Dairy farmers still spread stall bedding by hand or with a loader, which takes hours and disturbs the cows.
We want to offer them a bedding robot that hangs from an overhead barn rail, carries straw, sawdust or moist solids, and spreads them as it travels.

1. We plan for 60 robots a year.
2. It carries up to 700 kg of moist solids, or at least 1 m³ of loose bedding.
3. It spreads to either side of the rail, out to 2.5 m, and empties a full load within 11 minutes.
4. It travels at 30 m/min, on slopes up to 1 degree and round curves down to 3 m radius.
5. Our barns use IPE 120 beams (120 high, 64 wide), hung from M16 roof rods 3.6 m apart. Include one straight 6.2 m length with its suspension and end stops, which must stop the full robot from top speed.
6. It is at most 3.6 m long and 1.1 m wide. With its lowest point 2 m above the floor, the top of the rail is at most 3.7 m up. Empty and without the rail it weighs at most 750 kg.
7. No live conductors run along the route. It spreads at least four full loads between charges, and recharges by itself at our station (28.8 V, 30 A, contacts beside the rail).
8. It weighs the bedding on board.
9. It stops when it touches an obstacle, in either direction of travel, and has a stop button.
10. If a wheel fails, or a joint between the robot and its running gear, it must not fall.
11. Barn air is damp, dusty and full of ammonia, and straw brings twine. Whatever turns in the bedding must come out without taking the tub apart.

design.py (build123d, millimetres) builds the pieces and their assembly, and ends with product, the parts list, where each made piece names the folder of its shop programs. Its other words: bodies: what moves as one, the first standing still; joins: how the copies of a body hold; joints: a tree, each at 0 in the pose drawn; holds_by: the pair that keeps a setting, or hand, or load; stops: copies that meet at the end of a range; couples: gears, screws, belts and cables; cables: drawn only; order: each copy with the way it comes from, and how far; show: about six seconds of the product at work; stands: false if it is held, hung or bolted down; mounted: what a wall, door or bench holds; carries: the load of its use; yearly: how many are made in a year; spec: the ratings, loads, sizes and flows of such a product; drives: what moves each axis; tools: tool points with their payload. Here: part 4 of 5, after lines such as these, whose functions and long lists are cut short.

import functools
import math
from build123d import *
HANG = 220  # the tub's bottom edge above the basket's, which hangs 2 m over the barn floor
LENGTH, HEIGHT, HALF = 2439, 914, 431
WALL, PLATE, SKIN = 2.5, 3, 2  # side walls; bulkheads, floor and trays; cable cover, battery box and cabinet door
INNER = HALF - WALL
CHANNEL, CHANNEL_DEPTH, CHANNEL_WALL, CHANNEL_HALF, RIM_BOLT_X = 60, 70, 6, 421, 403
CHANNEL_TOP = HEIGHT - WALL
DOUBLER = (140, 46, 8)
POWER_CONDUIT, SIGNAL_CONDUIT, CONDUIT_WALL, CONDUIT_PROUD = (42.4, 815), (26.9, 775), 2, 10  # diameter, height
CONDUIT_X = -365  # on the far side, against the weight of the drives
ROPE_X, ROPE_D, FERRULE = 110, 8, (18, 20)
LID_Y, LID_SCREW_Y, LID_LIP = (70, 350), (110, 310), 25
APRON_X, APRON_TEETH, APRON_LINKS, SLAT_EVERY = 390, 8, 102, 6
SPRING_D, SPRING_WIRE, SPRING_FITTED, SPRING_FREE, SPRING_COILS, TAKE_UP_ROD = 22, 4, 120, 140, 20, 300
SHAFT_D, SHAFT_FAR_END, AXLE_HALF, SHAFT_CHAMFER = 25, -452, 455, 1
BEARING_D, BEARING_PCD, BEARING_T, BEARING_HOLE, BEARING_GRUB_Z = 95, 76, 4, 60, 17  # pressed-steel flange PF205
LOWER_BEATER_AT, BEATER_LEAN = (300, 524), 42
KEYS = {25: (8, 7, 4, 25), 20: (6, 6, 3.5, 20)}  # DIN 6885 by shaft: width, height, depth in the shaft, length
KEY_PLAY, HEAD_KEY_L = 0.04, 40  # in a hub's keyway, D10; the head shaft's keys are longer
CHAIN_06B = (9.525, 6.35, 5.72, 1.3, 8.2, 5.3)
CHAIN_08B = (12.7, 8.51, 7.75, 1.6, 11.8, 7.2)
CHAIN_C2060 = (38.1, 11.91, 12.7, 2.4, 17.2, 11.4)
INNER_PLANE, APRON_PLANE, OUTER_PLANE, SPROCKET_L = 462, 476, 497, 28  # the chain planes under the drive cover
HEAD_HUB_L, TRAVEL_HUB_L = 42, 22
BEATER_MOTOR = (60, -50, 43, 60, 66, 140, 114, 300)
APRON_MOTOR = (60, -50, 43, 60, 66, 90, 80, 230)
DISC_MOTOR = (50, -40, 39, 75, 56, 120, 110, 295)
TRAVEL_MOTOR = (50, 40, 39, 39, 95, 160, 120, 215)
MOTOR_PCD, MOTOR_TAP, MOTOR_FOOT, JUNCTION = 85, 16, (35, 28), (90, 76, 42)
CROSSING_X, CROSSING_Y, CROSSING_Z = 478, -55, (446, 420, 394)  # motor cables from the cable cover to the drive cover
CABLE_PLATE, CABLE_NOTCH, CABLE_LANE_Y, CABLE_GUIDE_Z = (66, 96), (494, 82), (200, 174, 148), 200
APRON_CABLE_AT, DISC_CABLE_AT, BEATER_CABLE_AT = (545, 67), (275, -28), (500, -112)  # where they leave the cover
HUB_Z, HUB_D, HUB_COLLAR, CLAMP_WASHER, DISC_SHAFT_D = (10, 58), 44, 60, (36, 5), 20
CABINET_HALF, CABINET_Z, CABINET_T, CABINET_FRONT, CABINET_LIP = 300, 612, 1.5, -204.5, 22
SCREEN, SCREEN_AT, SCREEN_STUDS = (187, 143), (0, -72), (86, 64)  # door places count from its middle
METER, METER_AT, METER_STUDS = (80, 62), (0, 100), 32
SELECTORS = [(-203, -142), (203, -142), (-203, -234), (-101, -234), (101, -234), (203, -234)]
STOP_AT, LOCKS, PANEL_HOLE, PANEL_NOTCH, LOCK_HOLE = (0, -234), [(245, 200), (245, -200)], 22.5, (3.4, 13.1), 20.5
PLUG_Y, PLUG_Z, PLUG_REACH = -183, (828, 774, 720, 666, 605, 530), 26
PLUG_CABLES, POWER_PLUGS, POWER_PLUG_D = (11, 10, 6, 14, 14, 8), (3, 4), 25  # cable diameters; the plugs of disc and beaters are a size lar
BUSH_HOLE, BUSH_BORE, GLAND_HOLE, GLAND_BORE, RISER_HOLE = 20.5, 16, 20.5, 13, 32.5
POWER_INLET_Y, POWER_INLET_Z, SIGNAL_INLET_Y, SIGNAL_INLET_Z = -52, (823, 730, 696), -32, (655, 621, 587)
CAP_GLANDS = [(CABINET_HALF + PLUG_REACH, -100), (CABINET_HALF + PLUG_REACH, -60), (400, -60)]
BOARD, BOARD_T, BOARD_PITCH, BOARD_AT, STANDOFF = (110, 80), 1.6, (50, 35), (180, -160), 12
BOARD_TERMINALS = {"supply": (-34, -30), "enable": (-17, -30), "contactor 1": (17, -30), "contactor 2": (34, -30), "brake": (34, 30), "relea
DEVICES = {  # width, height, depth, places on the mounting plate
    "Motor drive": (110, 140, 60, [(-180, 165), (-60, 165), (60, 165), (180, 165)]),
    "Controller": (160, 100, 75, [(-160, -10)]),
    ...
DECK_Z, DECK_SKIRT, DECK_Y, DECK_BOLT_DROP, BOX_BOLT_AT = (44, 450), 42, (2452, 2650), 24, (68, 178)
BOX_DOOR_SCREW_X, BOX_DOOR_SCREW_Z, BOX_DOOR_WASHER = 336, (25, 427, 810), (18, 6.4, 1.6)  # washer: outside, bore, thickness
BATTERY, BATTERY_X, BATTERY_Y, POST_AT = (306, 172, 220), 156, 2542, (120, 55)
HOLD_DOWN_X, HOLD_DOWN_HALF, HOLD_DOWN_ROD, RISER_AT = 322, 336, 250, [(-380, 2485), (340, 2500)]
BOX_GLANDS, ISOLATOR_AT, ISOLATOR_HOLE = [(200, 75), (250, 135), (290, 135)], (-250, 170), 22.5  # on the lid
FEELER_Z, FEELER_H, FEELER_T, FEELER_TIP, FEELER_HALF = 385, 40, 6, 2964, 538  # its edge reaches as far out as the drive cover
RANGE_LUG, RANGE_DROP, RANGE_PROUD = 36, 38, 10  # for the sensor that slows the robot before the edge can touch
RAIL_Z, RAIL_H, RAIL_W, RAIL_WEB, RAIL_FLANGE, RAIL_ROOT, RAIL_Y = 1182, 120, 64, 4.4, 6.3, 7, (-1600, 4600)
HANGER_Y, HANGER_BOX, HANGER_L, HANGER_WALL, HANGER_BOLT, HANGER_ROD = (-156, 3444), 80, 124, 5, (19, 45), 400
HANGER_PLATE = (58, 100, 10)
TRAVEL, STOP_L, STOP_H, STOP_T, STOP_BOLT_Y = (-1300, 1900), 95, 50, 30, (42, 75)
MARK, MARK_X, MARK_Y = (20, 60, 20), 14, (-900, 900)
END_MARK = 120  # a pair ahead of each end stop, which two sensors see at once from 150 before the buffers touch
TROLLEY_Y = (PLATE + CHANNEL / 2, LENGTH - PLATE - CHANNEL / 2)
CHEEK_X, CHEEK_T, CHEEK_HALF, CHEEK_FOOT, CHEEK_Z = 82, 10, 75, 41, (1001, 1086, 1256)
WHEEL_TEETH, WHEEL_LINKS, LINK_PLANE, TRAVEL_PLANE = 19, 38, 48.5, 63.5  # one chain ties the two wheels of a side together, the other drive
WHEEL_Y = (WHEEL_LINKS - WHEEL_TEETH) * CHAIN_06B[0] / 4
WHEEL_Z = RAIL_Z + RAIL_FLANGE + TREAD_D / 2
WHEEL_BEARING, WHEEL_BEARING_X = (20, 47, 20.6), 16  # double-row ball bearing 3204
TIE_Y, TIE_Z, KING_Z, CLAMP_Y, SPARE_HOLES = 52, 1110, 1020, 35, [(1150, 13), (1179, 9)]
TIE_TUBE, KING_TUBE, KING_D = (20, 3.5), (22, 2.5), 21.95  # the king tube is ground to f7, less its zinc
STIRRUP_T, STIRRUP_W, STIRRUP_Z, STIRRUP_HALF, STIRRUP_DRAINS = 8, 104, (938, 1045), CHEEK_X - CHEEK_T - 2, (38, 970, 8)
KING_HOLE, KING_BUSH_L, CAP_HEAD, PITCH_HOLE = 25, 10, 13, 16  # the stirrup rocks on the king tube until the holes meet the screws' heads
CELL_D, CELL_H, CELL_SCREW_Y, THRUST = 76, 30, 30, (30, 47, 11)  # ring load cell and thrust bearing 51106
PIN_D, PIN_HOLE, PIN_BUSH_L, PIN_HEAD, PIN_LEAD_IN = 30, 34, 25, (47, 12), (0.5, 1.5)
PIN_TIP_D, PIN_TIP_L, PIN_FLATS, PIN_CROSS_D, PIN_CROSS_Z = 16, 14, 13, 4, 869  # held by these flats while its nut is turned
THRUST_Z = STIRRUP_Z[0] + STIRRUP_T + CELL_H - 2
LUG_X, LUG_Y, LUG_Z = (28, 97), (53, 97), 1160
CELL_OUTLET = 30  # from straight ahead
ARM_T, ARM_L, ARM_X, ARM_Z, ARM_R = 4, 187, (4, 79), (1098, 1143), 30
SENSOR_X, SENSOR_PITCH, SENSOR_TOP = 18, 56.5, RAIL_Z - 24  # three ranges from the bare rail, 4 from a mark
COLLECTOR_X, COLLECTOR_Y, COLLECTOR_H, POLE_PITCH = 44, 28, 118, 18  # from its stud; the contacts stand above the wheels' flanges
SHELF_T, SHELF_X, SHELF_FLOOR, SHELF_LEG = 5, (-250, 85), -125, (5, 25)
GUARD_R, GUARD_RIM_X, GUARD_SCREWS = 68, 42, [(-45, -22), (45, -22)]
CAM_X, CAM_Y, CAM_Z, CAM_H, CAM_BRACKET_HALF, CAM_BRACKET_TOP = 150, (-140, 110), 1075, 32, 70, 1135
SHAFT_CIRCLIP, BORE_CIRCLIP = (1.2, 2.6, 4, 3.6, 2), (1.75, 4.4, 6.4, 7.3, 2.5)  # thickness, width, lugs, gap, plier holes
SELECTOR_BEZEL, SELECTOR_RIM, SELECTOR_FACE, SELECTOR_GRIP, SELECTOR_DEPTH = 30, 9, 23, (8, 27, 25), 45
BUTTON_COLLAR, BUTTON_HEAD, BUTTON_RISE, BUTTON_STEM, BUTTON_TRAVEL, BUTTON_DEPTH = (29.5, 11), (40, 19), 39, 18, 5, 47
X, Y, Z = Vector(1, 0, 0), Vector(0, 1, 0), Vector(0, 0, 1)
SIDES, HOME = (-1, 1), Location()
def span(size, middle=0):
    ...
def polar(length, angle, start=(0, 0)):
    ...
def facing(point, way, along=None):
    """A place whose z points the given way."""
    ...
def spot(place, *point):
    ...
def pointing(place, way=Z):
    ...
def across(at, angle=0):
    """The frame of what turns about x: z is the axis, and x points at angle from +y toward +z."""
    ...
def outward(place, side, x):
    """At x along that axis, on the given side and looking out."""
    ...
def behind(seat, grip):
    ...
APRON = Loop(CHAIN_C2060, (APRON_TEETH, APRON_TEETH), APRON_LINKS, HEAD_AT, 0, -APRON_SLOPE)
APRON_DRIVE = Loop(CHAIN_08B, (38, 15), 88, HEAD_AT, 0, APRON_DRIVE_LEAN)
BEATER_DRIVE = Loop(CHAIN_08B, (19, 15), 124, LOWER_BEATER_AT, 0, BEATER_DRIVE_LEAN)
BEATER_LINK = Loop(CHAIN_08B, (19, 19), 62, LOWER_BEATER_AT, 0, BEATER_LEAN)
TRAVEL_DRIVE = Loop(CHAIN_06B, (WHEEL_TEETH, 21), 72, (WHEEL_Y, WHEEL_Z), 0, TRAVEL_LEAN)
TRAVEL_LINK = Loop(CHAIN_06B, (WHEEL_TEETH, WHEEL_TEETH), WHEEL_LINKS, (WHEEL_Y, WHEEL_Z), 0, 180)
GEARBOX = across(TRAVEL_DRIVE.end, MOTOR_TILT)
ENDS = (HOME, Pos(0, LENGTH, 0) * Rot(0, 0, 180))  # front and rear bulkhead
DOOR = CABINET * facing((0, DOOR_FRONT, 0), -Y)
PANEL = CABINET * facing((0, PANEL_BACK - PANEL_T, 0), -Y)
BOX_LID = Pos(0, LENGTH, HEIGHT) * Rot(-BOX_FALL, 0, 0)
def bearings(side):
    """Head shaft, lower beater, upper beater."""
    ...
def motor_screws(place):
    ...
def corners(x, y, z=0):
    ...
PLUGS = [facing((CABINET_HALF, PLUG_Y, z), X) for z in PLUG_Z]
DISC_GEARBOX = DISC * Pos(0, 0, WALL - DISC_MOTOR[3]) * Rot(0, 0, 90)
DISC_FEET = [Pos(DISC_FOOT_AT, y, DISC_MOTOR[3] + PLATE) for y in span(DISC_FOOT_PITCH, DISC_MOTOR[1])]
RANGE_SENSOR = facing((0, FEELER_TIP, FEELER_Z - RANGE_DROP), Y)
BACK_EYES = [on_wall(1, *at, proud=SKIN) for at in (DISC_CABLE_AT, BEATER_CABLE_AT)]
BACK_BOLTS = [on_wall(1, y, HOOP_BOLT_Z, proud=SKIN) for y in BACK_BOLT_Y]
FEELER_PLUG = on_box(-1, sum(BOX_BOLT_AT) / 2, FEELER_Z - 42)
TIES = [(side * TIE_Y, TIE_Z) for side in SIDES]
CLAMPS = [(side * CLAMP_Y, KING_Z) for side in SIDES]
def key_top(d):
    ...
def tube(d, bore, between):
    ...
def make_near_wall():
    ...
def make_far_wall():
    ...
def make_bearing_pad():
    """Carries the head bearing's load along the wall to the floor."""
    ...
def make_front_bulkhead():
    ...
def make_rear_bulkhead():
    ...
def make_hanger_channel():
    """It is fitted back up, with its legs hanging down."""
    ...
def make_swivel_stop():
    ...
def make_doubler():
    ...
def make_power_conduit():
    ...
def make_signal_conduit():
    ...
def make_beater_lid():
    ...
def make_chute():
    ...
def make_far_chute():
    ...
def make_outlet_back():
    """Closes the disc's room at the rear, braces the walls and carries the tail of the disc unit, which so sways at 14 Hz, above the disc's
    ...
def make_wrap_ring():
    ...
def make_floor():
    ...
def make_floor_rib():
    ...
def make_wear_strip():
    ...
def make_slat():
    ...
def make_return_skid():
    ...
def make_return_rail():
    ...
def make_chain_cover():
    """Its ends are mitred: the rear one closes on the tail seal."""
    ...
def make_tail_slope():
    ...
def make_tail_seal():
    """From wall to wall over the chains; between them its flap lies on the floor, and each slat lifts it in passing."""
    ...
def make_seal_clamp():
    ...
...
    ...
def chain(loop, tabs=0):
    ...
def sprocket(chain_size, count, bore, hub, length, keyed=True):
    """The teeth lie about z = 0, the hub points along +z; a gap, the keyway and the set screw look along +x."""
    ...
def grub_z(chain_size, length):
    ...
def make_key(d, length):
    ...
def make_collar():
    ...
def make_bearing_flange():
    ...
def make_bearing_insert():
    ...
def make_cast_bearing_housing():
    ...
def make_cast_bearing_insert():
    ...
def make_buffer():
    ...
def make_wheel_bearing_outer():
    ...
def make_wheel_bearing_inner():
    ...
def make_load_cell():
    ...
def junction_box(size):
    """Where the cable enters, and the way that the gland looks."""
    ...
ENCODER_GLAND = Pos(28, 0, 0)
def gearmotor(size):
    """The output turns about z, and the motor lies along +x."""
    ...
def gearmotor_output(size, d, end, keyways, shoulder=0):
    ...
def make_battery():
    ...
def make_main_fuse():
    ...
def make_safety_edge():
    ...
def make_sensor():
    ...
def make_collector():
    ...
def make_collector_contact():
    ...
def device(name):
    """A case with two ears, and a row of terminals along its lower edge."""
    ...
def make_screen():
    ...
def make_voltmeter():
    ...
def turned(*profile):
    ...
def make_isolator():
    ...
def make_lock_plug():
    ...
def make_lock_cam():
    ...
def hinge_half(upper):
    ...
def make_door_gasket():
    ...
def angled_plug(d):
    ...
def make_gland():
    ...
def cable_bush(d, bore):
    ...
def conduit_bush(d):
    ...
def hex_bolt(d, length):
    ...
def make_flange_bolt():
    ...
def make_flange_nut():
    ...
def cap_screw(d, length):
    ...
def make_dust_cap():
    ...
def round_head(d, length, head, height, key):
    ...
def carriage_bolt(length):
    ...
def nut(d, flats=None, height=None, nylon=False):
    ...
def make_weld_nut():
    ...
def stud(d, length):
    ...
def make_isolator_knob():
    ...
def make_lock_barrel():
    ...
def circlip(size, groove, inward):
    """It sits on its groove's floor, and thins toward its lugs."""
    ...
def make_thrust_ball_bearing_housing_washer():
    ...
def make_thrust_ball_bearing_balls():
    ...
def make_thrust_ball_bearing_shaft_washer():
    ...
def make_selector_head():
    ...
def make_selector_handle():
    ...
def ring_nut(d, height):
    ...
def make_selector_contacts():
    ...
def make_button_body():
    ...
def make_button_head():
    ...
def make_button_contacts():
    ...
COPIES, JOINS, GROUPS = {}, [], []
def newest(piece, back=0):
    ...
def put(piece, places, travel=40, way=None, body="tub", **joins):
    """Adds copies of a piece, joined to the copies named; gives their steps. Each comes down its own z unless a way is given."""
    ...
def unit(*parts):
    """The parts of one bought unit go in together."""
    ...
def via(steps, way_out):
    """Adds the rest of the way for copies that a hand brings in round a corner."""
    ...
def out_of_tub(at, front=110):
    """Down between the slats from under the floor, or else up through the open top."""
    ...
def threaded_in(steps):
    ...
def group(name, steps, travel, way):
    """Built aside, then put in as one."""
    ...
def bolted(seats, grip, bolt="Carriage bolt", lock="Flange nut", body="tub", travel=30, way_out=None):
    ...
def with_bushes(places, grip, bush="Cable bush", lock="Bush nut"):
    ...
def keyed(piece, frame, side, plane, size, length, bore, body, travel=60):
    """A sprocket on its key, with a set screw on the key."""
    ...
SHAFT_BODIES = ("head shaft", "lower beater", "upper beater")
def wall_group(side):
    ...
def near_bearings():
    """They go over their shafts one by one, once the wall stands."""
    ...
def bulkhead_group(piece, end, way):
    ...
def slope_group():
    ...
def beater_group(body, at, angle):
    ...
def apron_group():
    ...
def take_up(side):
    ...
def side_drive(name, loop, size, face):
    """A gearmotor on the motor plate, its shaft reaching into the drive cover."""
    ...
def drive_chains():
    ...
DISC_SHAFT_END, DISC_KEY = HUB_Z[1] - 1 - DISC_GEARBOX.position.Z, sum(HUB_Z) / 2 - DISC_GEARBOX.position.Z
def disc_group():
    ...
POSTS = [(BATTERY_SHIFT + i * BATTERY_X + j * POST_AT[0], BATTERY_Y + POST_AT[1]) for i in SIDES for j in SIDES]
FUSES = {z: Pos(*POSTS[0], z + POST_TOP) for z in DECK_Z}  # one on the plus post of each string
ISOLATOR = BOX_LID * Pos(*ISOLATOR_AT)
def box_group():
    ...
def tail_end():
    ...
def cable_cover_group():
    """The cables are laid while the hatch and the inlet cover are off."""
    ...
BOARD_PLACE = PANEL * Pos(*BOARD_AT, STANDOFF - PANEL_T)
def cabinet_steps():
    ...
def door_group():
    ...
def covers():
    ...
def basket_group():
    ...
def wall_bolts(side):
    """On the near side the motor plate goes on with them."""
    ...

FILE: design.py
def tub_group():
    steps = wall_group(-1) + bulkhead_group("Front bulkhead", ENDS[0], -Y) + apron_group() + slope_group() + put("Outlet back", HOME, 880, X)
    steps += bulkhead_group("Rear bulkhead", ENDS[1], Y) + wall_bolts(-1)
    steps += beater_group("lower beater", LOWER_BEATER_AT, 0) + beater_group("upper beater", BEATER_LINK.end, BEATER_LINK.end_angle)
    steps += wall_group(1) + wall_bolts(1) + near_bearings()
    conduits = (("Power conduit", POWER_CONDUIT[1]), ("Signal conduit", SIGNAL_CONDUIT[1]))
    for piece, z in conduits:
        steps += put(piece, facing((CONDUIT_X, 0, z), Y), LENGTH + 40, weld=["Front bulkhead-1", "Rear bulkhead-1"])
    for piece, z in conduits:
        ends = [facing((CONDUIT_X, LENGTH / 2 + side * (LENGTH / 2 + CONDUIT_PROUD), z), side * Y) for side in SIDES]
        steps += put(f"{piece} bush", ends, 20, press=newest(piece))
    for side in SIDES:
        for place, body in list(zip(bearings(side), SHAFT_BODIES))[side > 0:]:
            steps += put("Set screw", place * Pos(SHAFT_D / 2 + 8, 0, BEARING_GRUB_Z) * Rot(0, 90, 0), 15, body=body)
    steps += take_up(-1) + take_up(1)
    steps += group("cover back", put("Cover back", HOME) + with_bushes(BACK_EYES, SKIN), 40, X) + bolted(BACK_BOLTS, SKIN + WALL)
    steps += side_drive("Apron", APRON_DRIVE, APRON_MOTOR, INNER) + side_drive("Beater", BEATER_DRIVE, BEATER_MOTOR, HALF) + drive_chains()
    steps += disc_group() + box_group() + tail_end() + cabinet_steps() + cable_cover_group() + door_group() + covers() + basket_group()
    return group("tub", steps, 400, -Z)


WHEELS = []  # body, its trolley, its copy, the point where it turns


def cheek_group(home, side, body, driven):
    """A trolley's side plate with its wheels."""
    half = home * Rot(0, 0, 90 - 90 * side)
    steps = put("Trolley plate", half, body=body)
    plate = newest("Trolley plate")
    axles = [outward(home * across((end * WHEEL_Y, WHEEL_Z), angle), side, 0) for end, angle in zip(SIDES, (TRAVEL_LINK.end_angle * driven, 0))]
    steps += put("Stub axle", axles, 80, body=body, weld=plate)
    steps += put("Guide lug", half, 60, -side * X, body, weld=plate)
    for end in SIDES[:2 - driven]:
        lug = home * Pos(0, 0, LUG_Z + CHEEK_T / 2) * Rot(90 - 90 * end * side, 0, 0) * Rot(0, 0, 90 - 90 * side)
        steps += put("Keeper lug", lug, 40, end * Y, body, weld=plate)
    for end in () if driven else (-1, 1)[:1 + (side > 0)]:
        steps += put("Trolley arm", Pos(0, end * (CHEEK_HALF + ARM_L / 2), 0) * half, 40, end * Y, body, weld=plate)
    for end, axle in zip(SIDES, axles):
        name = f"{'rear' if driven else 'front'} {'near' if side > 0 else 'far'} {'leading' if end < 0 else 'trailing'} wheel"
        piece, seat = "Drive wheel" if driven else "Wheel", axle * Pos(0, 0, WHEEL_BEARING_X)
        wheel_steps = put(piece, axle, body=name)
        wheel_steps += unit(put("Wheel bearing outer ring", seat, 40, -side * X, name, press=newest(piece)),
                            put("Wheel bearing inner ring", seat, 40, -side * X, body))
        wheel_steps += put("Bore circlip", behind(seat, 0), 15, body=name, snap=newest(piece))
        steps += group(name, wheel_steps, 60, -side * X) + put("Shaft circlip", behind(seat, 0), 15, body=body, snap=newest("Stub axle", end < 0))
        WHEELS.append((name, body, newest(piece), seat.position))
    if driven:
        steps += threaded_in(put("Wheel link chain", home * TRAVEL_LINK.place * Pos(0, 0, side * LINK_PLANE), body=body))
    return group(f"{body} plate {side}", steps, 60, side * X)


def stirrup_group(home, body, trolley):
    base, king = STIRRUP_Z[0], home * across((0, KING_Z))
    cell = home * Pos(0, 0, base + STIRRUP_T)
    steps = put("Stirrup", home, body=body)
    steps += put("King bush", [outward(king, side, CHEEK_X - CHEEK_T - 0.5 - KING_BUSH_L) for side in SIDES], 15, body=body, press=newest("Stirrup"))
    bushed = put("Load cell", cell, body=body) + put("Pin bush", cell * Pos(0, 0, 2), 35, body=body, press=newest("Load cell"))
    steps += group(f"{body} cell", bushed, 110, Z)
    steps += put("Hex bolt M6x16", [behind(home * Pos(0, side * CELL_SCREW_Y, base), 0) for side in SIDES], 25, body=body)
    seat = home * Pos(0, 0, THRUST_Z)
    steps += unit(put("Thrust housing washer", seat, 90, body=body), put("Thrust balls", seat, 90, body=f"{body} balls"), put("Thrust shaft washer", seat, 90))
    steps += put("Hanger pin", home, 210)
    steps += put("Dust cap", home * Pos(0, 0, PIN_SEAT), 80, press=newest("Hanger pin"))
    return steps + put("Stirrup spacer", king, 150, body=trolley)


def through_bolts(home, body, seats, piece, lock, near, far):
    seats = [home * outward(across(at), 1, near) for at in seats]
    return put(piece, seats, 220, body=body) + put(lock, [behind(seat, near + far) for seat in seats], 50, body=body)


SENSORS = [(SENSOR_X, -1), (-SENSOR_X, 0), (SENSOR_X, 1)]
SENSORS = [Pos(x, TROLLEY_Y[0] - CHEEK_HALF - ARM_L / 2 + k * SENSOR_PITCH, 0) for x, k in SENSORS]
COLLECTOR = Pos(SENSOR_X, TROLLEY_Y[0] + CHEEK_HALF + ARM_L / 2 + SENSOR_PITCH, ARM_Z[1])


STIRRUPS = ("front stirrup", "rear stirrup")


def trolley_group(body, driven):
    home = Pos(0, TROLLEY_Y[driven], 0)
    steps = stirrup_group(home, STIRRUPS[driven], body) + cheek_group(home, -1, body, driven)
    steps += put("Tie spacer", [home * across(at) for at in TIES], 150, body=body) + cheek_group(home, 1, body, driven)
    out = SHELF_OUT if driven else CHEEK_X
    if driven:
        gearbox, output = home * GEARBOX, home * across(TRAVEL_DRIVE.end, TRAVEL_DRIVE.end_angle)
        drive = unit(put("Travel gearmotor", gearbox, body=body), put("Travel gearmotor shaft", output, body="travel motor"))
        for side in SIDES:
            drive += keyed("Sprocket 21", output, -side, side * TRAVEL_PLANE, CHAIN_06B, TRAVEL_HUB_L, 20, "travel motor", 40)
        drive += put("Motor shelf", gearbox * across((0, 0)).inverse(), 120, pointing(gearbox, -Y), body)
        drive += put("Flange bolt", [gearbox * seat * Pos(0, 0, SHELF_T) for seat in MOTOR_FEET], 30, body=body)
        cam = put("Cam bracket", home, body=body) + put("Switch cam", home * Pos(CAM_X, 0, CAM_Z), 30, X, body, weld="Cam bracket-1")
        steps += group("travel drive", drive, 360, pointing(gearbox, X)) + group("switch cam", cam, 30, X)
    steps += through_bolts(home, body, TIES, "Hex bolt M12x190", "Lock nut M12", CHEEK_X + ARM_T * driven, CHEEK_X)
    steps += through_bolts(home, body, [(0, KING_Z)], "Hex bolt M16x200", "Lock nut M16", out, out)
    seats = [home * outward(across(at), side, out) for side in SIDES for at in CLAMPS]
    steps += via(put("Cap screw", [behind(seat, out - CHEEK_X + CHEEK_T) for seat in seats], 45, body=body), lambda at: [Z * 45, Y * -160])
    steps += put("Lock nut M8", seats, 30, body=body)
    if driven:
        for side, guard in zip(SIDES, ("Far chain guard", "Near chain guard")):
            steps += threaded_in(put("Travel chain", home * TRAVEL_DRIVE.place * Pos(0, 0, side * TRAVEL_PLANE), body=body))
            steps += put(guard, home * TRAVEL_DRIVE.place, 50, side * X, body)
            steps += put("Button screw M5x8", [outward(gearbox * Pos(*at), side, SHELF_OUT + SKIN) for at in GUARD_SCREWS], 15, body=body)
    else:
        steps += put("Rail sensor", [place * Pos(0, 0, SENSOR_TOP) for place in SENSORS], 70, body=body)
        steps += put("Sensor nut", [place * Pos(0, 0, ARM_Z[1]) for place in SENSORS], 35, body=body)
        poles = [COLLECTOR * Pos(x, COLLECTOR_Y, COLLECTOR_H) for x in span(POLE_PITCH, COLLECTOR_X)]
        steps += unit(put("Charge collector", COLLECTOR, 30, body=body), put("Collector contact", poles, 30, body=body))
        steps += put("Sensor nut", [behind(place * Pos(0, 0, ARM_Z[1]), ARM_T) for place in SENSORS] + [behind(COLLECTOR, ARM_T)], 60, body=body)
    ends = (RAIL_Y[0] - TROLLEY_Y[0] - 400, RAIL_Y[1] - TROLLEY_Y[1] + 200)
    return group(body, steps, abs(ends[driven]), Y if driven else -Y)


def rail_steps():
    steps = put("Rail", HOME, body="rail")
    marks = [Pos(side * MARK_X, y, RAIL_Z) for side, y in zip(SIDES, MARK_Y)]
    for way, end in zip(SIDES, TRAVEL):
        y = SENSORS[1].position.Y + end - way * END_MARK
        marks += [Pos(-MARK_X, y, RAIL_Z), Pos(MARK_X, y + way * SENSOR_PITCH, RAIL_Z)]
    steps += put("Rail mark", marks, 20, -Z, "rail", weld="Rail-1")
    for hanger in HANGERS:
        top = hanger * Pos(0, 0, HANGER_BOX)
        steps += put("Rail hanger", hanger, body="rail")
        steps += bolted([behind(hanger * p, RAIL_FLANGE) for p in corners(*HANGER_BOLT)], RAIL_FLANGE + HANGER_WALL, "Hex bolt M8x25", "Lock nut M8", "rail")
        steps += put("Hanger plate", top * Pos(0, 0, -HANGER_WALL), HANGER_L, Y, "rail")
        steps += put("Hanger rod", top * Pos(0, 0, HANGER_ROD - 40), 50, body="rail") + put("Nut M16", top, HANGER_ROD, body="rail")
        steps += put("Lock nut M16", behind(top, HANGER_WALL + HANGER_PLATE[2]), 28, body="rail")
    brace = HANGERS[1] * BRACE_SEAT
    steps += put("Rail brace", brace, body="rail") + put("Hex bolt M12x30", brace * BRACE_HOLES[0], body="rail")
    return steps + via(put("Lock nut M12", behind(brace, HANGER_WALL), 22, body="rail"), lambda at: [Y * 50])


def end_stops():
    steps = []
    for k, place in enumerate(stop * Rot(0, turn, 0) for stop in STOPS for turn in (0, 180)):
        steps += group(f"end stop {k + 1}", put("End stop", place, body="rail") + put("Buffer", place * BUFFER_SEAT, 20, body="rail"), 40, pointing(place, X))
    return steps + bolted([stop * seat for stop in STOPS for seat in STOP_BOLTS], RAIL_WEB + 2 * STOP_T, "Hex bolt M12x80", "Lock nut M12", "rail", 90)


def pin_nuts():
    """Each nut is tightened to 200 N m, and a spring pin under it keeps it on."""
    steps, way_out = [], lambda at: out_of_tub(at, LID_Y[1] + 35)
    for k, y in enumerate(TROLLEY_Y, 1):
        steps += via(put("Lock nut M20", behind(Pos(0, y, CHANNEL_TOP), CHANNEL_WALL + DOUBLER[2]), 70), way_out)
        steps += via(put("Spring pin", across((y, PIN_CROSS_Z)), 40, press=f"Hanger pin-{k}"), way_out)
    return steps


ORDER = rail_steps() + trolley_group("front trolley", False) + trolley_group("drive trolley", True) + tub_group() + pin_nuts() + end_stops()


def placed(piece, shape):
    return [Pos(0, 0, HANG) * place * shape for _, place in COPIES[piece]]


def hung(*point):
    return [round(v, 3) for v in Vector(*point) + Z * HANG]


# ---------------------------------------------------------------- cables

def cable(d, *corners, finish="black rubber", loop=75):
    """Runs through the corners with bends of 3.2 diameters; above the tub it hangs free, and bends up to loop ahead of them.
    A corner is on the tub unless it comes as (body, point)."""
    corners = [(c[0], Vector(c[1])) if isinstance(c, tuple) and isinstance(c[0], str) else ("tub", Vector(c)) for c in corners]
    legs = [b[1] - a[1] for a, b in zip(corners, corners[1:])]
    through = [(*corners[0], legs[0].normalized())]
    for (body, at), before, after in zip(corners[1:], legs, legs[1:]):
        a, b = before.normalized(), after.normalized()
        back = max(3.2 * d * math.tan(math.radians(a.get_angle(b)) / 2), min(loop * (at.Z > HEIGHT), 0.48 * before.length, 0.48 * after.length))
        through += [(body, at - a * back, a), (body, at + b * back, b)] if back > 0.5 else [(body, at, a)]
    through.append((*corners[-1], legs[-1].normalized()))
    return {"d": d, "finish": finish, "through": [[body, hung(at), [round(v, 3) for v in way]] for body, at, way in through]}


def terminal(name, k=0, x=0):
    """A screw terminal of a device on the mounting plate."""
    _, height, _, places = DEVICES[name]
    return spot(PANEL, places[k][0] + x, places[k][1] - height / 2 + 7, 24)


def board_terminal(name):
    return spot(BOARD_PLACE, *BOARD_TERMINALS[name], BOARD_T)


def down_to(point, level):
    """Along the wiring level in front of the devices, then straight in."""
    return Vector(point.X, level, point.Z), point


def link(d, a, b, level, finish="black rubber", dip=0):
    return cable(d, a, *(Vector(end.X, level, end.Z - dip) for end in (a, b)), b, finish=finish)


def from_plug(k, end, level):
    inside, d = spot(PLUGS[k], 0, 0, -14), PLUG_CABLES[k]
    return cable(d if k in POWER_PLUGS else min(d, 8), inside, inside - X * (50 if k > 2 else 28), *down_to(end, level))


def from_door(d, at, depth, end, lane):
    """The door's wires twist along its hinge."""
    start, x, y = spot(DOOR, *at, -depth), 75 - CABINET_HALF - 5 * lane, -158 + lane
    far = CABINET_Z + (230 if start.Z < CABINET_Z else -230)
    return cable(d, ("door", start), ("door", Vector(start.X, y, start.Z)), ("door", Vector(x, y, start.Z)), (x, y, far), *down_to(end, -110))


def out_of_plug(k, dx=0, dz=0):
    return CABINET_HALF + PLUG_REACH + dx, PLUG_Y + 24, PLUG_Z[k] + dz


def through_lid(at, under, over):
    return [spot(BOX_LID, *at, z) for z in (-under, over)]


def motor_cable(k, *rest):
    x, y, z = CABINET_HALF + PLUG_REACH, CABLE_LANE_Y[k], CROSSING_Z[k]
    return cable(PLUG_CABLES[3 + k], out_of_plug(3 + k), (x, CROSSING_Y - 18 * k, PLUG_Z[3 + k]), (x + 50 - 20 * k, CROSSING_Y, z), (CROSSING_X, CROSSING_Y, z), (CROSSING_X, y, z),
                 (CROSSING_X, y, CABLE_GUIDE_Z - 35), *rest)


def gland_of(place, size, out=0):
    return spot(place * junction_box(size), 0, 0, 16 + out)


def battery_post(deck, k, rise=0):
    return Vector(*POSTS[k], DECK_Z[deck] + BATTERY[2] + 22 + rise)


def power_cable(k, end, level, *start, finish="black rubber"):
    """From the battery box through the large conduit, and through a gland into the cabinet's far side."""
    (x, high), z, inside = polar(8, 90 - 120 * k, (CONDUIT_X, POWER_CONDUIT[1])), POWER_INLET_Z[k], 50 - CABINET_HALF
    drop = [(x, POWER_INLET_Y, z)] if k else []
    return cable(12, *start, (x, 2500 + 12 * k, high), (x, POWER_INLET_Y, high), *drop, (inside, POWER_INLET_Y, z), (inside, level, z), *down_to(end, level), finish=finish)


def battery_cables():
    red, upper_fuse = "red rubber", FUSES[DECK_Z[1]]
    cables = [cable(10, battery_post(deck, 1), battery_post(deck, 1, 40), battery_post(deck, 2, 40), battery_post(deck, 2)) for deck in (0, 1)]
    for k, at, finish in ((0, RISER_AT[0], red), (3, RISER_AT[1], "black rubber")):
        ends = [battery_post(deck, k) if k else spot(FUSES[DECK_Z[deck]], 35, 0, 26) for deck in (0, 1)]
        riser = [(*at, battery_post(deck, k, 45).Z) for deck in (0, 1)]
        above = [(end.X, end.Y, z) for end, (*_, z) in zip(ends, riser)]
        cables.append(cable(10, ends[0], above[0], *riser, above[1], ends[1], finish=finish))
    poles = [[spot(ISOLATOR, side * 10, 0, -SKIN - 44 - out) for out in (0, 50)] for side in SIDES]
    return cables + [
        cable(12, spot(upper_fuse, 53, 0, 26), spot(upper_fuse, 53, 0, 50), *poles[1][::-1], finish=red),
        power_cable(1, terminal("Contactor", 0, -24), -144, *poles[0], finish=red),
        power_cable(2, terminal("Fuse block", x=60), -140, battery_post(1, 3), battery_post(1, 3, 70), (-250, 2530, 760)),
    ]


def signal_cable(k, end, *start):
    """The same through the small conduit."""
    (x, high), z, level = polar(6, 120 * k - 30, (CONDUIT_X, SIGNAL_CONDUIT[1])), SIGNAL_INLET_Z[k], -100 - 6 * k
    return cable(6, *start, (x, 2480, high), (x, SIGNAL_INLET_Y, high), (x, SIGNAL_INLET_Y, z), (-268, SIGNAL_INLET_Y, z), (-268, level, z), *down_to(end, level))


def cell_outlet(k):
    home = Pos(0, TROLLEY_Y[k], STIRRUP_Z[0] + STIRRUP_T) * Rot(0, 0, CELL_OUTLET)
    return [(STIRRUPS[k], spot(home, 0, -CELL_D / 2 - out, 17)) for out in (10, 80)]


def safety_rope(k):
    """Hangs over a trolley's inner tie spacer with 11 of drop, and catches the tub if the hanger pin fails."""
    inward, top = 1 - 2 * k, TIE_Z + TIE_TUBE[0] / 2 + ROPE_D / 2 + 1
    legs = [[(ROPE_X, 0, CHANNEL_TOP - CHANNEL_WALL - FERRULE[1]), (ROPE_X, 0, HEIGHT + 14), (STIRRUP_HALF, 64, 1003), (15, TIE_Y + side * 21, top)] for side in SIDES]
    rope = [Vector(side * x, TROLLEY_Y[k] + inward * y, z) for side, leg in zip(SIDES, legs) for x, y, z in leg[::-side]]
    return cable(ROPE_D, *rope, finish="stainless steel", loop=0)


def outside_cables():
    """Those that cross a swivel hang in loops, long enough for its whole swing."""
    rear = Pos(0, TROLLEY_Y[1], 0) * GEARBOX
    beater = gland_of(across(BEATER_DRIVE.end) * Pos(0, 0, HALF - BEATER_MOTOR[3]), BEATER_MOTOR)
    apron = gland_of(across(APRON_DRIVE.end) * Pos(0, 0, INNER - APRON_MOTOR[3]), APRON_MOTOR)
    disc, (cap_x, cap_y), charge_y = gland_of(DISC_GEARBOX, DISC_MOTOR), CAP_GLANDS[0], CAP_GLANDS[1][1]
    motor = [("drive trolley", gland_of(rear, TRAVEL_MOTOR, out)) for out in (0, 260)]
    encoder = [("drive trolley", spot(rear * junction_box(TRAVEL_MOTOR) * ENCODER_GLAND, 0, 0, 16 + out)) for out in (0, 340)]
    beside_riser, inner_lane, outer_lane = polar(9.5, 200, RISER_AT[0]), CROSSING_X - 16, CROSSING_X + 25
    feeler = [(-305, 2745, FEELER_Z - 35), *(spot(FEELER_PLUG, out, 0, PLUG_REACH) for out in (150, 24))]
    cables = [
        power_cable(0, terminal("Motor drive", 0, 35), -136, *motor, (330, 2720, 1080), *through_lid(BOX_GLANDS[0], 73, 190)[::-1]),
        motor_cable(0, (CROSSING_X + 4, *DISC_CABLE_AT), (230, *DISC_CABLE_AT), (150, disc.Y - 50, disc.Z), disc - Y * 50, disc),
        motor_cable(1, (outer_lane, CABLE_LANE_Y[1], 100), (outer_lane, 190, 5), (outer_lane, *BEATER_CABLE_AT), (265, *BEATER_CABLE_AT), (265, 740, beater.Z), beater - Y * 60, beater),
        motor_cable(2, (inner_lane, CABLE_LANE_Y[2], 115), (inner_lane, CABLE_LANE_Y[2], APRON_CABLE_AT[1]), (inner_lane, *APRON_CABLE_AT), (apron.X, *APRON_CABLE_AT), apron),
        cable(10, out_of_plug(1), (cap_x, charge_y, PLUG_Z[1]), (cap_x, charge_y, 1040), (300, 280, 950), *(("front trolley", spot(COLLECTOR, 0, 0, z)) for z in (-190, -20))),
        cable(6, out_of_plug(2), (cap_x, -115, PLUG_Z[2]), (*CAP_GLANDS[2], PLUG_Z[2]), (*CAP_GLANDS[2], 1030), (220, -20, 930), *cell_outlet(0)[::-1]),
        signal_cable(0, terminal("Scale amplifier", x=-10), *cell_outlet(1), (240, 2330, 945), *through_lid(BOX_GLANDS[1], 105, 120)[::-1]),
        signal_cable(1, terminal("Controller", x=-60), *encoder, (410, 2780, 1080), *through_lid(BOX_GLANDS[2], 95, 200)[::-1]),
        signal_cable(2, terminal("Safety relay", x=-14), *(spot(FEELER_PLUG, 0, 0, -depth) for depth in (14, 40)), (*beside_riser, 400), (*beside_riser, 730), (-395, 2530, SIGNAL_CONDUIT[1] - 10)),
        cable(6, (0, FEELER_TIP, FEELER_Z), (0, FEELER_TIP - 30, FEELER_Z), (-155, FEELER_TIP - 16, FEELER_Z), *feeler),
        cable(4.5, *(spot(RANGE_SENSOR, 0, 0, RANGE_PROUD - depth) for depth in (82, 110)), *(Vector(at) - Z * 5 for at in feeler)),
    ]
    for k, place in enumerate(SENSORS):
        dx, dy = polar(2.8, 120 * k)
        end = [("front trolley", spot(place, 0, 0, z)) for z in (930, SENSOR_TOP - 82)]
        cables.append(cable(4.5, out_of_plug(0, dx, -dy), (cap_x + dx, cap_y + dy, PLUG_Z[0] - dy), (cap_x + dx, cap_y + dy, 1060 + 6 * k), (200, 25 * k - 200, 940 + 6 * k), *end))
    return cables


def cabinet_cables():
    red, grey = "red rubber", "grey rubber"
    cables = [from_plug(k, terminal("Motor drive", 6 - k, 35), level) for k, level in ((3, -128), (4, -84), (5, -156))]
    for k, (d, level) in enumerate(((12, -128), (8, -128), (14, -104), (14, -128))):  # travel, apron, beaters, disc
        cables.append(link(d, terminal("Fuse block", x=15 * k - 37), terminal("Motor drive", k, -35), level, red))
        cables.append(link(4, terminal("Controller", x=36 + 8 * k), terminal("Motor drive", k), -96, grey))
    for k in (0, 1):
        cables.append(link(4, board_terminal(f"contactor {k + 1}"), terminal("Contactor", k, -2), -148 - 4 * k))
        cables.append(link(4, terminal("Contactor", k, 8), terminal("Safety relay", x=4 * k - 10), -124 - 4 * k, grey))
        cables.append(from_door(4, (STOP_AT[0] + 10 * k - 5, STOP_AT[1] + 14), BUTTON_DEPTH - 2, terminal("Safety relay", x=4 * k - 2), 2 + k))
    return cables + [
        from_plug(0, terminal("Controller", x=-45), -96), from_plug(1, terminal("Charge relay", x=11), -96), from_plug(2, terminal("Scale amplifier", x=10), -108),
        link(12, terminal("Contactor", 0, 24), terminal("Contactor", 1, 24), -116, red, 40), link(12, terminal("Contactor", 1, -24), terminal("Fuse block", x=24), -136, red),
        link(8, terminal("Contactor", 0, -13), terminal("Fuse block", x=48), -156, red),  # ahead of the contactors, to the ways that stay live
        link(8, terminal("Charge relay", x=-11), terminal("Fuse block", x=38), -108, red), link(4, terminal("Controller", x=70), terminal("Charge relay"), -144, grey),
        link(4, terminal("Fuse block", x=-62), terminal("Converter", x=-15), -84), link(4, terminal("Fuse block", x=-50), terminal("Safety relay", x=6), -116),
        link(4, terminal("Safety relay", x=14), board_terminal("supply"), -140), link(4, terminal("Safety relay", x=10), terminal("Controller", x=4), -116, grey),
        link(4, terminal("Controller", x=-2), board_terminal("enable"), -120, grey), link(4, terminal("Controller", x=-8), board_terminal("release"), -148, grey),
        link(4, board_terminal("brake"), terminal("Motor drive", 0, 20), -84),  # through terminals, where the brake's pair leaves the motor's cable
        link(4, terminal("Converter", x=0), terminal("Controller", x=20), -112), link(4, terminal("Converter", x=15), terminal("Radio", x=-15), -112),
        link(4, terminal("Radio", x=15), terminal("Controller", x=10), -152, grey), link(4, terminal("Scale amplifier"), terminal("Controller", x=28), -104, grey),
        from_door(5, SCREEN_AT, 38, terminal("Controller", x=-70), 0), from_door(3, METER_AT, 30, terminal("Fuse block", x=-56), 1),
        *(from_door(3, (x + 10, y + 15), SELECTOR_DEPTH - 2, terminal("Controller", x=-40 + 5 * k) if k else terminal("Safety relay", x=17), 4 + k / 2) for k, (x, y) in enumerate(SELECTORS)),
    ]


def all_cables():
    return battery_cables() + outside_cables() + cabinet_cables() + [safety_rope(k) for k in (0, 1)]


if __name__ == "__main__":
    assembly = Compound(children=[
        *placed("Near wall", make_near_wall()),  # Near wall
        *placed("Far wall", make_far_wall()),  # Far wall
        *placed("Bearing pad", make_bearing_pad()),  # Bearing pad
        *placed("Front bulkhead", make_front_bulkhead()),  # Front bulkhead
        *placed("Rear bulkhead", make_rear_bulkhead()),  # Rear bulkhead
        *placed("Hanger channel", make_hanger_channel()),  # Hanger channel
        *placed("Doubler", make_doubler()),  # Doubler
        *placed("Swivel stop", make_swivel_stop()),  # Swivel stop
        *placed("Power conduit", make_power_conduit()),  # Power conduit
        *placed("Signal conduit", make_signal_conduit()),  # Signal conduit
        *placed("Beater lid", make_beater_lid()),  # Beater lid
        *placed("Chute", make_chute()),  # Chute
        *placed("Far chute", make_far_chute()),  # Far chute
        *placed("Outlet back", make_outlet_back()),  # Outlet back
        *placed("Wrap ring", make_wrap_ring()),  # Wrap ring
        *placed("Floor", make_floor()),  # Floor
        *placed("Floor rib", make_floor_rib()),  # Floor rib
        *placed("Slat", make_slat()),  # Slat
        *placed("Return skid", make_return_skid()),  # Return skid
        *placed("Return rail", make_return_rail()),  # Return rail
        *placed("Chain cover", make_chain_cover()),  # Chain cover
        *placed("Tail slope", make_tail_slope()),  # Tail slope
        *placed("Seal clamp", make_seal_clamp()),  # Seal clamp
        *placed("Head shaft", make_head_shaft()),  # Head shaft
        *placed("Tail axle", make_tail_axle()),  # Tail axle
        *placed("Beater shaft", make_beater_shaft()),  # Beater shaft
        *placed("Beater drum", make_beater_drum()),  # Beater drum
        *placed("Drum end", make_drum_end()),  # Drum end
        *placed("Beater hub", make_beater_hub()),  # Beater hub
        *placed("Beater star", make_beater_star()),  # Beater star
        *placed("Motor plate", make_motor_plate()),  # Motor plate
        *placed("Chain tensioner", make_chain_tensioner()),  # Chain tensioner
        *placed("Cable plate", make_cable_plate()),  # Cable plate
        *placed("Cover back", make_cover_back()),  # Cover back
        *placed("Clamp washer", make_clamp_washer()),  # Clamp washer
        *placed("Upper cover", make_upper_cover()),  # Upper cover
        *placed("Lower cover", make_lower_cover()),  # Lower cover
        *placed("Disc bridge", make_disc_bridge()),  # Disc bridge
        *placed("Disc tray", make_disc_tray()),  # Disc tray
        *placed("Disc shroud", make_disc_shroud()),  # Disc shroud
        *placed("Disc", make_disc()),  # Disc
        *placed("Disc hub", make_disc_hub()),  # Disc hub
        *placed("Vane", make_vane()),  # Vane
        *placed("Cable cover", make_cable_cover()),  # Cable cover
        *placed("Cable cover floor", make_cable_cover_floor()),  # Cable cover floor
        *placed("Cable cover cap", make_cable_cover_cap()),  # Cable cover cap
        *placed("Cable hatch", make_cable_hatch()),  # Cable hatch
        *placed("Cable comb", make_cable_comb()),  # Cable comb
        *placed("Inlet cover", make_inlet_cover()),  # Inlet cover
        *placed("Near box side", make_near_box_side()),  # Near box side
        *placed("Far box side", make_far_box_side()),  # Far box side
        *placed("Battery deck", make_battery_deck()),  # Battery deck
        *placed("Hold-down", make_hold_down()),  # Hold-down
        *placed("Box lid", make_box_lid()),  # Box lid
        *placed("Box door", make_box_door()),  # Box door
        *placed("Door handle", make_door_handle()),  # Door handle
        *placed("Feeler bow", make_feeler_bow()),  # Feeler bow
        *placed("Basket hoop", make_basket_hoop()),  # Basket hoop
        *placed("Basket rod", make_basket_rod()),  # Basket rod
        *placed("Short basket rod", make_short_basket_rod()),  # Short basket rod
        *placed("Cam bracket", make_cam_bracket()),  # Cam bracket
        *placed("Switch cam", make_switch_cam()),  # Switch cam
        *placed("Trolley plate", make_trolley_plate()),  # Trolley plate
        *placed("Stub axle", make_stub_axle()),  # Stub axle
        *placed("Keeper lug", make_keeper_lug()),  # Keeper lug
        *placed("Guide lug", make_guide_lug()),  # Guide lug
        *placed("Trolley arm", make_trolley_arm()),  # Trolley arm
        *placed("Stirrup", make_stirrup()),  # Stirrup
        *placed("Tie spacer", make_tie_spacer()),  # Tie spacer
        *placed("Stirrup spacer", make_stirrup_spacer()),  # Stirrup spacer
        *placed("Motor shelf", make_motor_shelf()),  # Motor shelf

        *placed("Near chain guard", make_near_chain_guard()),  # Near chain guard
        *placed("Far chain guard", make_far_chain_guard()),  # Far chain guard
        *placed("Take-up guide", make_take_up_guide()),  # Take-up guide
        *placed("Rail hanger", make_rail_hanger()),  # Rail hanger
        *placed("Hanger plate", make_hanger_plate()),  # Hanger plate
        *placed("Rail brace", make_rail_brace()),  # Rail brace
        *placed("End stop", make_end_stop()),  # End stop
        *placed("Rail mark", make_rail_mark()),  # Rail mark
        *placed("Cabinet shell", make_cabinet_shell()),  # Cabinet shell
        *placed("Cabinet end", make_cabinet_end()),  # Cabinet end
        *placed("Cabinet door", make_cabinet_door()),  # Cabinet door
        *placed("Wear strip", make_wear_strip()),  # Wear strip
        *placed("Tail seal", make_tail_seal()),  # Tail seal
        *placed("Take-up spring", make_take_up_spring()),  # Take-up spring
        *placed("Mounting plate", make_mounting_plate()),  # Mounting plate
        *placed("Stop board", make_stop_board()),  # Stop board
        *placed("Wheel", make_wheel()),  # Wheel
        *placed("Drive wheel", make_drive_wheel()),  # Drive wheel
        *placed("Hanger pin", make_hanger_pin()),  # Hanger pin
        *placed("Rail", make_rail()),  # Rail
        *placed("Buffer", make_buffer()),  # Buffer
        *placed("Far apron chain", chain(APRON, 1)),  # Far apron chain
        *placed("Near apron chain", chain(APRON, -1)),  # Near apron chain
        *placed("Apron drive chain", chain(APRON_DRIVE)),  # Apron drive chain
        *placed("Beater drive chain", chain(BEATER_DRIVE)),  # Beater drive chain
        *placed("Beater link chain", chain(BEATER_LINK)),  # Beater link chain
        *placed("Travel chain", chain(TRAVEL_DRIVE)),  # Travel chain
        *placed("Wheel link chain", chain(TRAVEL_LINK)),  # Wheel link chain
        *placed("Apron sprocket", sprocket(CHAIN_C2060, APRON_TEETH, SHAFT_D, 50, HEAD_HUB_L)),  # Apron sprocket
        *placed("Tail idler", sprocket(CHAIN_C2060, APRON_TEETH, SHAFT_D + 0.08, 50, HEAD_HUB_L, keyed=False)),  # Tail idler
        *placed("Sprocket 15", sprocket(CHAIN_08B, 15, SHAFT_D, 45, SPROCKET_L)),  # Sprocket 15
        *placed("Sprocket 19", sprocket(CHAIN_08B, 19, SHAFT_D, 60, SPROCKET_L)),  # Sprocket 19
        *placed("Sprocket 38", sprocket(CHAIN_08B, 38, SHAFT_D, 70, HEAD_HUB_L)),  # Sprocket 38
        *placed("Sprocket 21", sprocket(CHAIN_06B, 21, 20, 46, TRAVEL_HUB_L)),  # Sprocket 21
        *placed("Key 8", make_key(25, KEYS[25][3])),  # Key 8
        *placed("Long key", make_key(25, HEAD_KEY_L)),  # Long key
        *placed("Key 6", make_key(20, KEYS[20][3])),  # Key 6
        *placed("Shaft collar", make_collar()),  # Shaft collar
        *placed("Bearing flange", make_bearing_flange()),  # Bearing flange
        *placed("Bearing insert", make_bearing_insert()),  # Bearing insert
        *placed("Cast bearing housing", make_cast_bearing_housing()),  # Cast bearing housing
        *placed("Cast bearing insert", make_cast_bearing_insert()),  # Cast bearing insert
        *placed("Wheel bearing outer ring", make_wheel_bearing_outer()),  # Wheel bearing outer ring
        *placed("Wheel bearing inner ring", make_wheel_bearing_inner()),  # Wheel bearing inner ring
        *placed("Shaft circlip", circlip(SHAFT_CIRCLIP, STUB_GROOVE[0], False)),  # Shaft circlip
        *placed("Bore circlip", circlip(BORE_CIRCLIP, WHEEL_GROOVE[0], True)),  # Bore circlip
        *placed("Thrust housing washer", make_thrust_ball_bearing_housing_washer()),  # Thrust housing washer
        *placed("Thrust balls", make_thrust_ball_bearing_balls()),  # Thrust balls
        *placed("Thrust shaft washer", make_thrust_ball_bearing_shaft_washer()),  # Thrust shaft washer
        *placed("Pin bush", tube(PIN_HOLE + 0.045, PIN_D + 0.02, (0, PIN_BUSH_L))),  # Pin bush
        *placed("King bush", tube(KING_HOLE + 0.045, KING_TUBE[0] + 0.02, (0, KING_BUSH_L))),  # King bush
        *placed("Spring pin", tube(PIN_CROSS_D + 0.05, 2.4, span(30))),  # Spring pin
        *placed("Dust cap", make_dust_cap()),  # Dust cap
        *placed("Load cell", make_load_cell()),  # Load cell
        *placed("Travel gearmotor", gearmotor(TRAVEL_MOTOR)),  # Travel gearmotor
        *placed("Travel gearmotor shaft", gearmotor_output(TRAVEL_MOTOR, 20, 72, (-TRAVEL_KEY, TRAVEL_KEY))),  # Travel gearmotor shaft
        *placed("Apron gearmotor", gearmotor(APRON_MOTOR)),  # Apron gearmotor
        *placed("Apron gearmotor shaft", gearmotor_output(APRON_MOTOR, SHAFT_D, 134, [APRON_MOTOR_KEY - INNER + APRON_MOTOR[3]])),  # Apron gearmotor shaft
        *placed("Beater gearmotor", gearmotor(BEATER_MOTOR)),  # Beater gearmotor
        *placed("Beater gearmotor shaft", gearmotor_output(BEATER_MOTOR, SHAFT_D, 153, [OUTER_KEY - HALF + BEATER_MOTOR[3]])),  # Beater gearmotor shaft
        *placed("Disc gearmotor", gearmotor(DISC_MOTOR)),  # Disc gearmotor
        *placed("Disc gearmotor shaft", gearmotor_output(DISC_MOTOR, DISC_SHAFT_D, DISC_SHAFT_END, [DISC_KEY], HUB_Z[0] - WALL)),  # Disc gearmotor shaft
        *placed("Battery", make_battery()),  # Battery
        *placed("Main fuse", make_main_fuse()),  # Main fuse
        *placed("Isolator", make_isolator()),  # Isolator
        *placed("Isolator knob", make_isolator_knob()),  # Isolator knob
        *placed("Safety edge", make_safety_edge()),  # Safety edge
        *placed("Rail sensor", make_sensor()),  # Rail sensor
        *placed("Range sensor", make_sensor()),  # Range sensor
        *placed("Charge collector", make_collector()),  # Charge collector
        *placed("Collector contact", make_collector_contact()),  # Collector contact
        *placed("Motor drive", device("Motor drive")),  # Motor drive
        *placed("Controller", device("Controller")),  # Controller
        *placed("Scale amplifier", device("Scale amplifier")),  # Scale amplifier
        *placed("Converter", device("Converter")),  # Converter
        *placed("Radio", device("Radio")),  # Radio
        *placed("Charge relay", device("Charge relay")),  # Charge relay
        *placed("Fuse block", device("Fuse block")),  # Fuse block
        *placed("Contactor", device("Contactor")),  # Contactor
        *placed("Safety relay", device("Safety relay")),  # Safety relay
        *placed("Touch screen", make_screen()),  # Touch screen
        *placed("Voltmeter", make_voltmeter()),  # Voltmeter
        *placed("Selector head", make_selector_head()),  # Selector head
        *placed("Selector nut", ring_nut(28.6, 5)),  # Selector nut
        *placed("Selector handle", make_selector_handle()),  # Selector handle
        *placed("Selector contacts", make_selector_contacts()),  # Selector contacts
        *placed("Stop button body", make_button_body()),  # Stop button body
        *placed("Stop button head", make_button_head()),  # Stop button head
        *placed("Stop button nut", ring_nut(29, 6)),  # Stop button nut
        *placed("Stop button contacts", make_button_contacts()),  # Stop button contacts
        *placed("Lock barrel", make_lock_barrel()),  # Lock barrel
        *placed("Lock plug", make_lock_plug()),  # Lock plug
        *placed("Lock cam", make_lock_cam()),  # Lock cam
        *placed("Lock nut", nut(20, 26, 5)),  # Lock nut
        *placed("Hinge pin half", hinge_half(False)),  # Hinge pin half
        *placed("Hinge sleeve half", hinge_half(True)),  # Hinge sleeve half
        *placed("Door gasket", make_door_gasket()),  # Door gasket
        *placed("Angled plug", angled_plug(20)),  # Angled plug
        *placed("Power plug", angled_plug(POWER_PLUG_D)),  # Power plug
        *placed("Power plug nut", nut(POWER_PLUG_D, 32, 5)),  # Power plug nut
        *placed("Cable gland", make_gland()),  # Cable gland
        *placed("Gland nut", nut(20, 26, 5)),  # Gland nut
        *placed("Cable bush", cable_bush(20, BUSH_BORE)),  # Cable bush
        *placed("Deck bush", cable_bush(32, 27)),  # Deck bush
        *placed("Deck bush nut", nut(32, 41, 4)),  # Deck bush nut
        *placed("Power conduit bush", conduit_bush(POWER_CONDUIT[0])),  # Power conduit bush
        *placed("Signal conduit bush", conduit_bush(SIGNAL_CONDUIT[0])),  # Signal conduit bush
        *placed("Bush nut", nut(20, 24, 4)),  # Bush nut
        *placed("Carriage bolt", carriage_bolt(20)),  # Carriage bolt
        *placed("Long carriage bolt", carriage_bolt(30)),  # Long carriage bolt
        *placed("Hex bolt M6x12", hex_bolt(6, 12)),  # Hex bolt M6x12
        *placed("Hex bolt M6x16", hex_bolt(6, 16)),  # Hex bolt M6x16
        *placed("Flange bolt", make_flange_bolt()),  # Flange bolt
        *placed("Flange nut", make_flange_nut()),  # Flange nut
        *placed("Hex bolt M8x70", hex_bolt(8, 70)),  # Hex bolt M8x70
        *placed("Hex bolt M8x25", hex_bolt(8, 25)),  # Hex bolt M8x25
        *placed("Cap screw", cap_screw(8, 30)),  # Cap screw
        *placed("Hold-down rod", stud(8, HOLD_DOWN_ROD)),  # Hold-down rod
        *placed("Hex bolt M10x35", hex_bolt(10, 35)),  # Hex bolt M10x35
        *placed("Hex bolt M12x30", hex_bolt(12, 30)),  # Hex bolt M12x30
        *placed("Hex bolt M12x80", hex_bolt(12, 80)),  # Hex bolt M12x80
        *placed("Hex bolt M12x190", hex_bolt(12, 190)),  # Hex bolt M12x190
        *placed("Hex bolt M16x200", hex_bolt(16, 200)),  # Hex bolt M16x200
        *placed("Button screw M5x8", round_head(5, 8, 9.5, 2.75, 3)),  # Button screw M5x8
        *placed("Button screw M6x8", round_head(6, 8, 10.5, 3.3, 4)),  # Button screw M6x8
        *placed("Button screw M6x12", round_head(6, 12, 10.5, 3.3, 4)),  # Button screw M6x12
        *placed("Button screw M6x16", round_head(6, 16, 10.5, 3.3, 4)),  # Button screw M6x16
        *placed("Button screw M6x20", round_head(6, 20, 10.5, 3.3, 4)),  # Button screw M6x20
        *placed("Button screw M8x16", round_head(8, 16, 14, 4.4, 5)),  # Button screw M8x16
        *placed("Pan screw M4", round_head(4, 8, 8, 3.1, 2.5)),  # Pan screw M4
        *placed("Pan screw M3", round_head(3, 8, 5.6, 2.4, 2)),  # Pan screw M3
        *placed("Countersunk screw", turned((0, -16), (2.5, -16), (2.5, -3.1), (5.6, 0), (0, 0))),  # Countersunk screw
        *placed("Set screw", stud(6, 8)),  # Set screw
        *placed("Collar screw", stud(8, 10)),  # Collar screw
        *placed("Take-up rod", stud(10, TAKE_UP_ROD)),  # Take-up rod
        *placed("Hanger rod", stud(16, HANGER_ROD)),  # Hanger rod
        *placed("Lock nut M5", nut(5, nylon=True)),  # Lock nut M5
        *placed("Lock nut M6", nut(6, nylon=True)),  # Lock nut M6
        *placed("Lock nut M8", nut(8, nylon=True)),  # Lock nut M8
        *placed("Lock nut M10", nut(10, nylon=True)),  # Lock nut M10
        *placed("Lock nut M12", nut(12, nylon=True)),  # Lock nut M12
        *placed("Lock nut M16", nut(16, nylon=True)),  # Lock nut M16
        *placed("Lock nut M20", nut(20, nylon=True)),  # Lock nut M20
        *placed("Nut M4", nut(4)),  # Nut M4
        *placed("Nut M8", nut(8)),  # Nut M8
        *placed("Nut M10", nut(10)),  # Nut M10
        *placed("Nut M16", nut(16)),  # Nut M16
        *placed("Sensor nut", nut(18, 24, 4)),  # Sensor nut
        *placed("Weld nut", make_weld_nut()),  # Weld nut
        *placed("Clinch nut", turned((3, -0.9), (4.35, -0.9), (4.35, 0), (5.5, 0), (5.5, 4), (3, 4))),  # Clinch nut
        *placed("Standoff", tube(4.2, 3, (0, STANDOFF))),  # Standoff
        *placed("Washer M6", tube(*BOX_DOOR_WASHER[:2], (0, BOX_DOOR_WASHER[2]))),  # Washer M6
        *placed("Washer M10", tube(20, 10.5, (0, 2))),  # Washer M10
        *placed("Rope ferrule", tube(FERRULE[0], ROPE_D, (0, FERRULE[1]))),  # Rope ferrule
    ])


STAINLESS_PIECES = (
    "Near wall", "Far wall", "Front bulkhead", "Rear bulkhead", "Hanger channel", "Doubler", "Swivel stop", "Power conduit", "Signal conduit", "Beater lid", "Chute",
    "Far chute", "Outlet back", "Bearing pad", "Beater hub", "Cable hatch", "Inlet cover",
    "Wrap ring", "Floor", "Floor rib", "Slat", "Return rail", "Return skid", "Chain cover", "Tail slope", "Seal clamp", "Tail axle", "Beater shaft", "Beater drum",
    "Drum end", "Beater star", "Motor plate", "Cable plate", "Cover back", "Upper cover", "Lower cover", "Disc bridge", "Disc tray", "Disc shroud", "Disc", "Disc hub",
    "Clamp washer", "Vane",
    "Cable cover", "Cable cover floor", "Cable cover cap", "Near box side", "Far box side", "Battery deck", "Hold-down", "Box lid", "Box door",
    "Door handle", "Feeler bow", "Basket hoop", "Basket rod", "Short basket rod", "Cam bracket", "Switch cam")
ORANGE_PIECES = (
    "Trolley plate", "Stub axle", "Keeper lug", "Guide lug", "Trolley arm", "Stirrup", "Tie spacer", "Motor shelf", "Near chain guard",
    "Far chain guard", "Take-up guide", "Rail hanger", "Hanger plate", "End stop", "Rail mark")
STAINLESS, ORANGE, GREY, BLACK, MOTOR_PAINT, RAIL_PAINT = "stainless steel 304", "#d9531e paint", "#c2cbc2 paint", "black plastic", "#1d2026 paint", "#5c5640 paint"


def made(name, material, finish, **more):
    return {name: {"folder": name.lower().replace(" ", "_").replace("-", "_"), "material": material, "finish": finish, **more}}


def bought(what, material, finish, grams, *threads):
    return {"bought": what, "material": material, "finish": finish, "grams": grams, **({"threads": list(threads)} if threads else {})}


def standard(size, finish="stainless steel"):
    return {"bought": size, "finish": finish, **({"material": STAINLESS} if finish == "stainless steel" else {})}


def thread(male, d, pitch, place, depth):
    """From the place's origin down its z."""
    return {"male": male, "d": d, "pitch": pitch, "from": [round(v, 3) for v in place.position], "to": [round(v, 3) for v in spot(place, 0, 0, -depth)]}


def grub(outside, inside, z, d=6, pitch=1):
    return thread(False, d, pitch, Pos(outside, 0, z) * Rot(0, 90, 0), outside - inside)


def sprocket_entry(what, size, bore, hub, length, grams, material="steel C45"):
    return bought(f"sprocket {what}, bore {bore}, keyway {KEYS[bore][0]}", material, "steel", grams, grub(hub / 2, key_top(bore) + 0.3, grub_z(size, length)))


def gearmotor_entries(name, what, size, grams, *shaft_threads):
    seats = MOTOR_FEET if size is TRAVEL_MOTOR else motor_screws(Pos(0, 0, size[3]))
    feet = [thread(False, 8, 1.25, seat, MOTOR_TAP + 4) for seat in DISC_FEET if size is DISC_MOTOR]
    return {f"{name} gearmotor": bought(what, "aluminium A380", MOTOR_PAINT, grams, *(thread(False, 8, 1.25, seat, MOTOR_TAP) for seat in seats), *feet),
            f"{name} gearmotor shaft": bought(what, "steel C45", "steel", 900, *shaft_threads)}
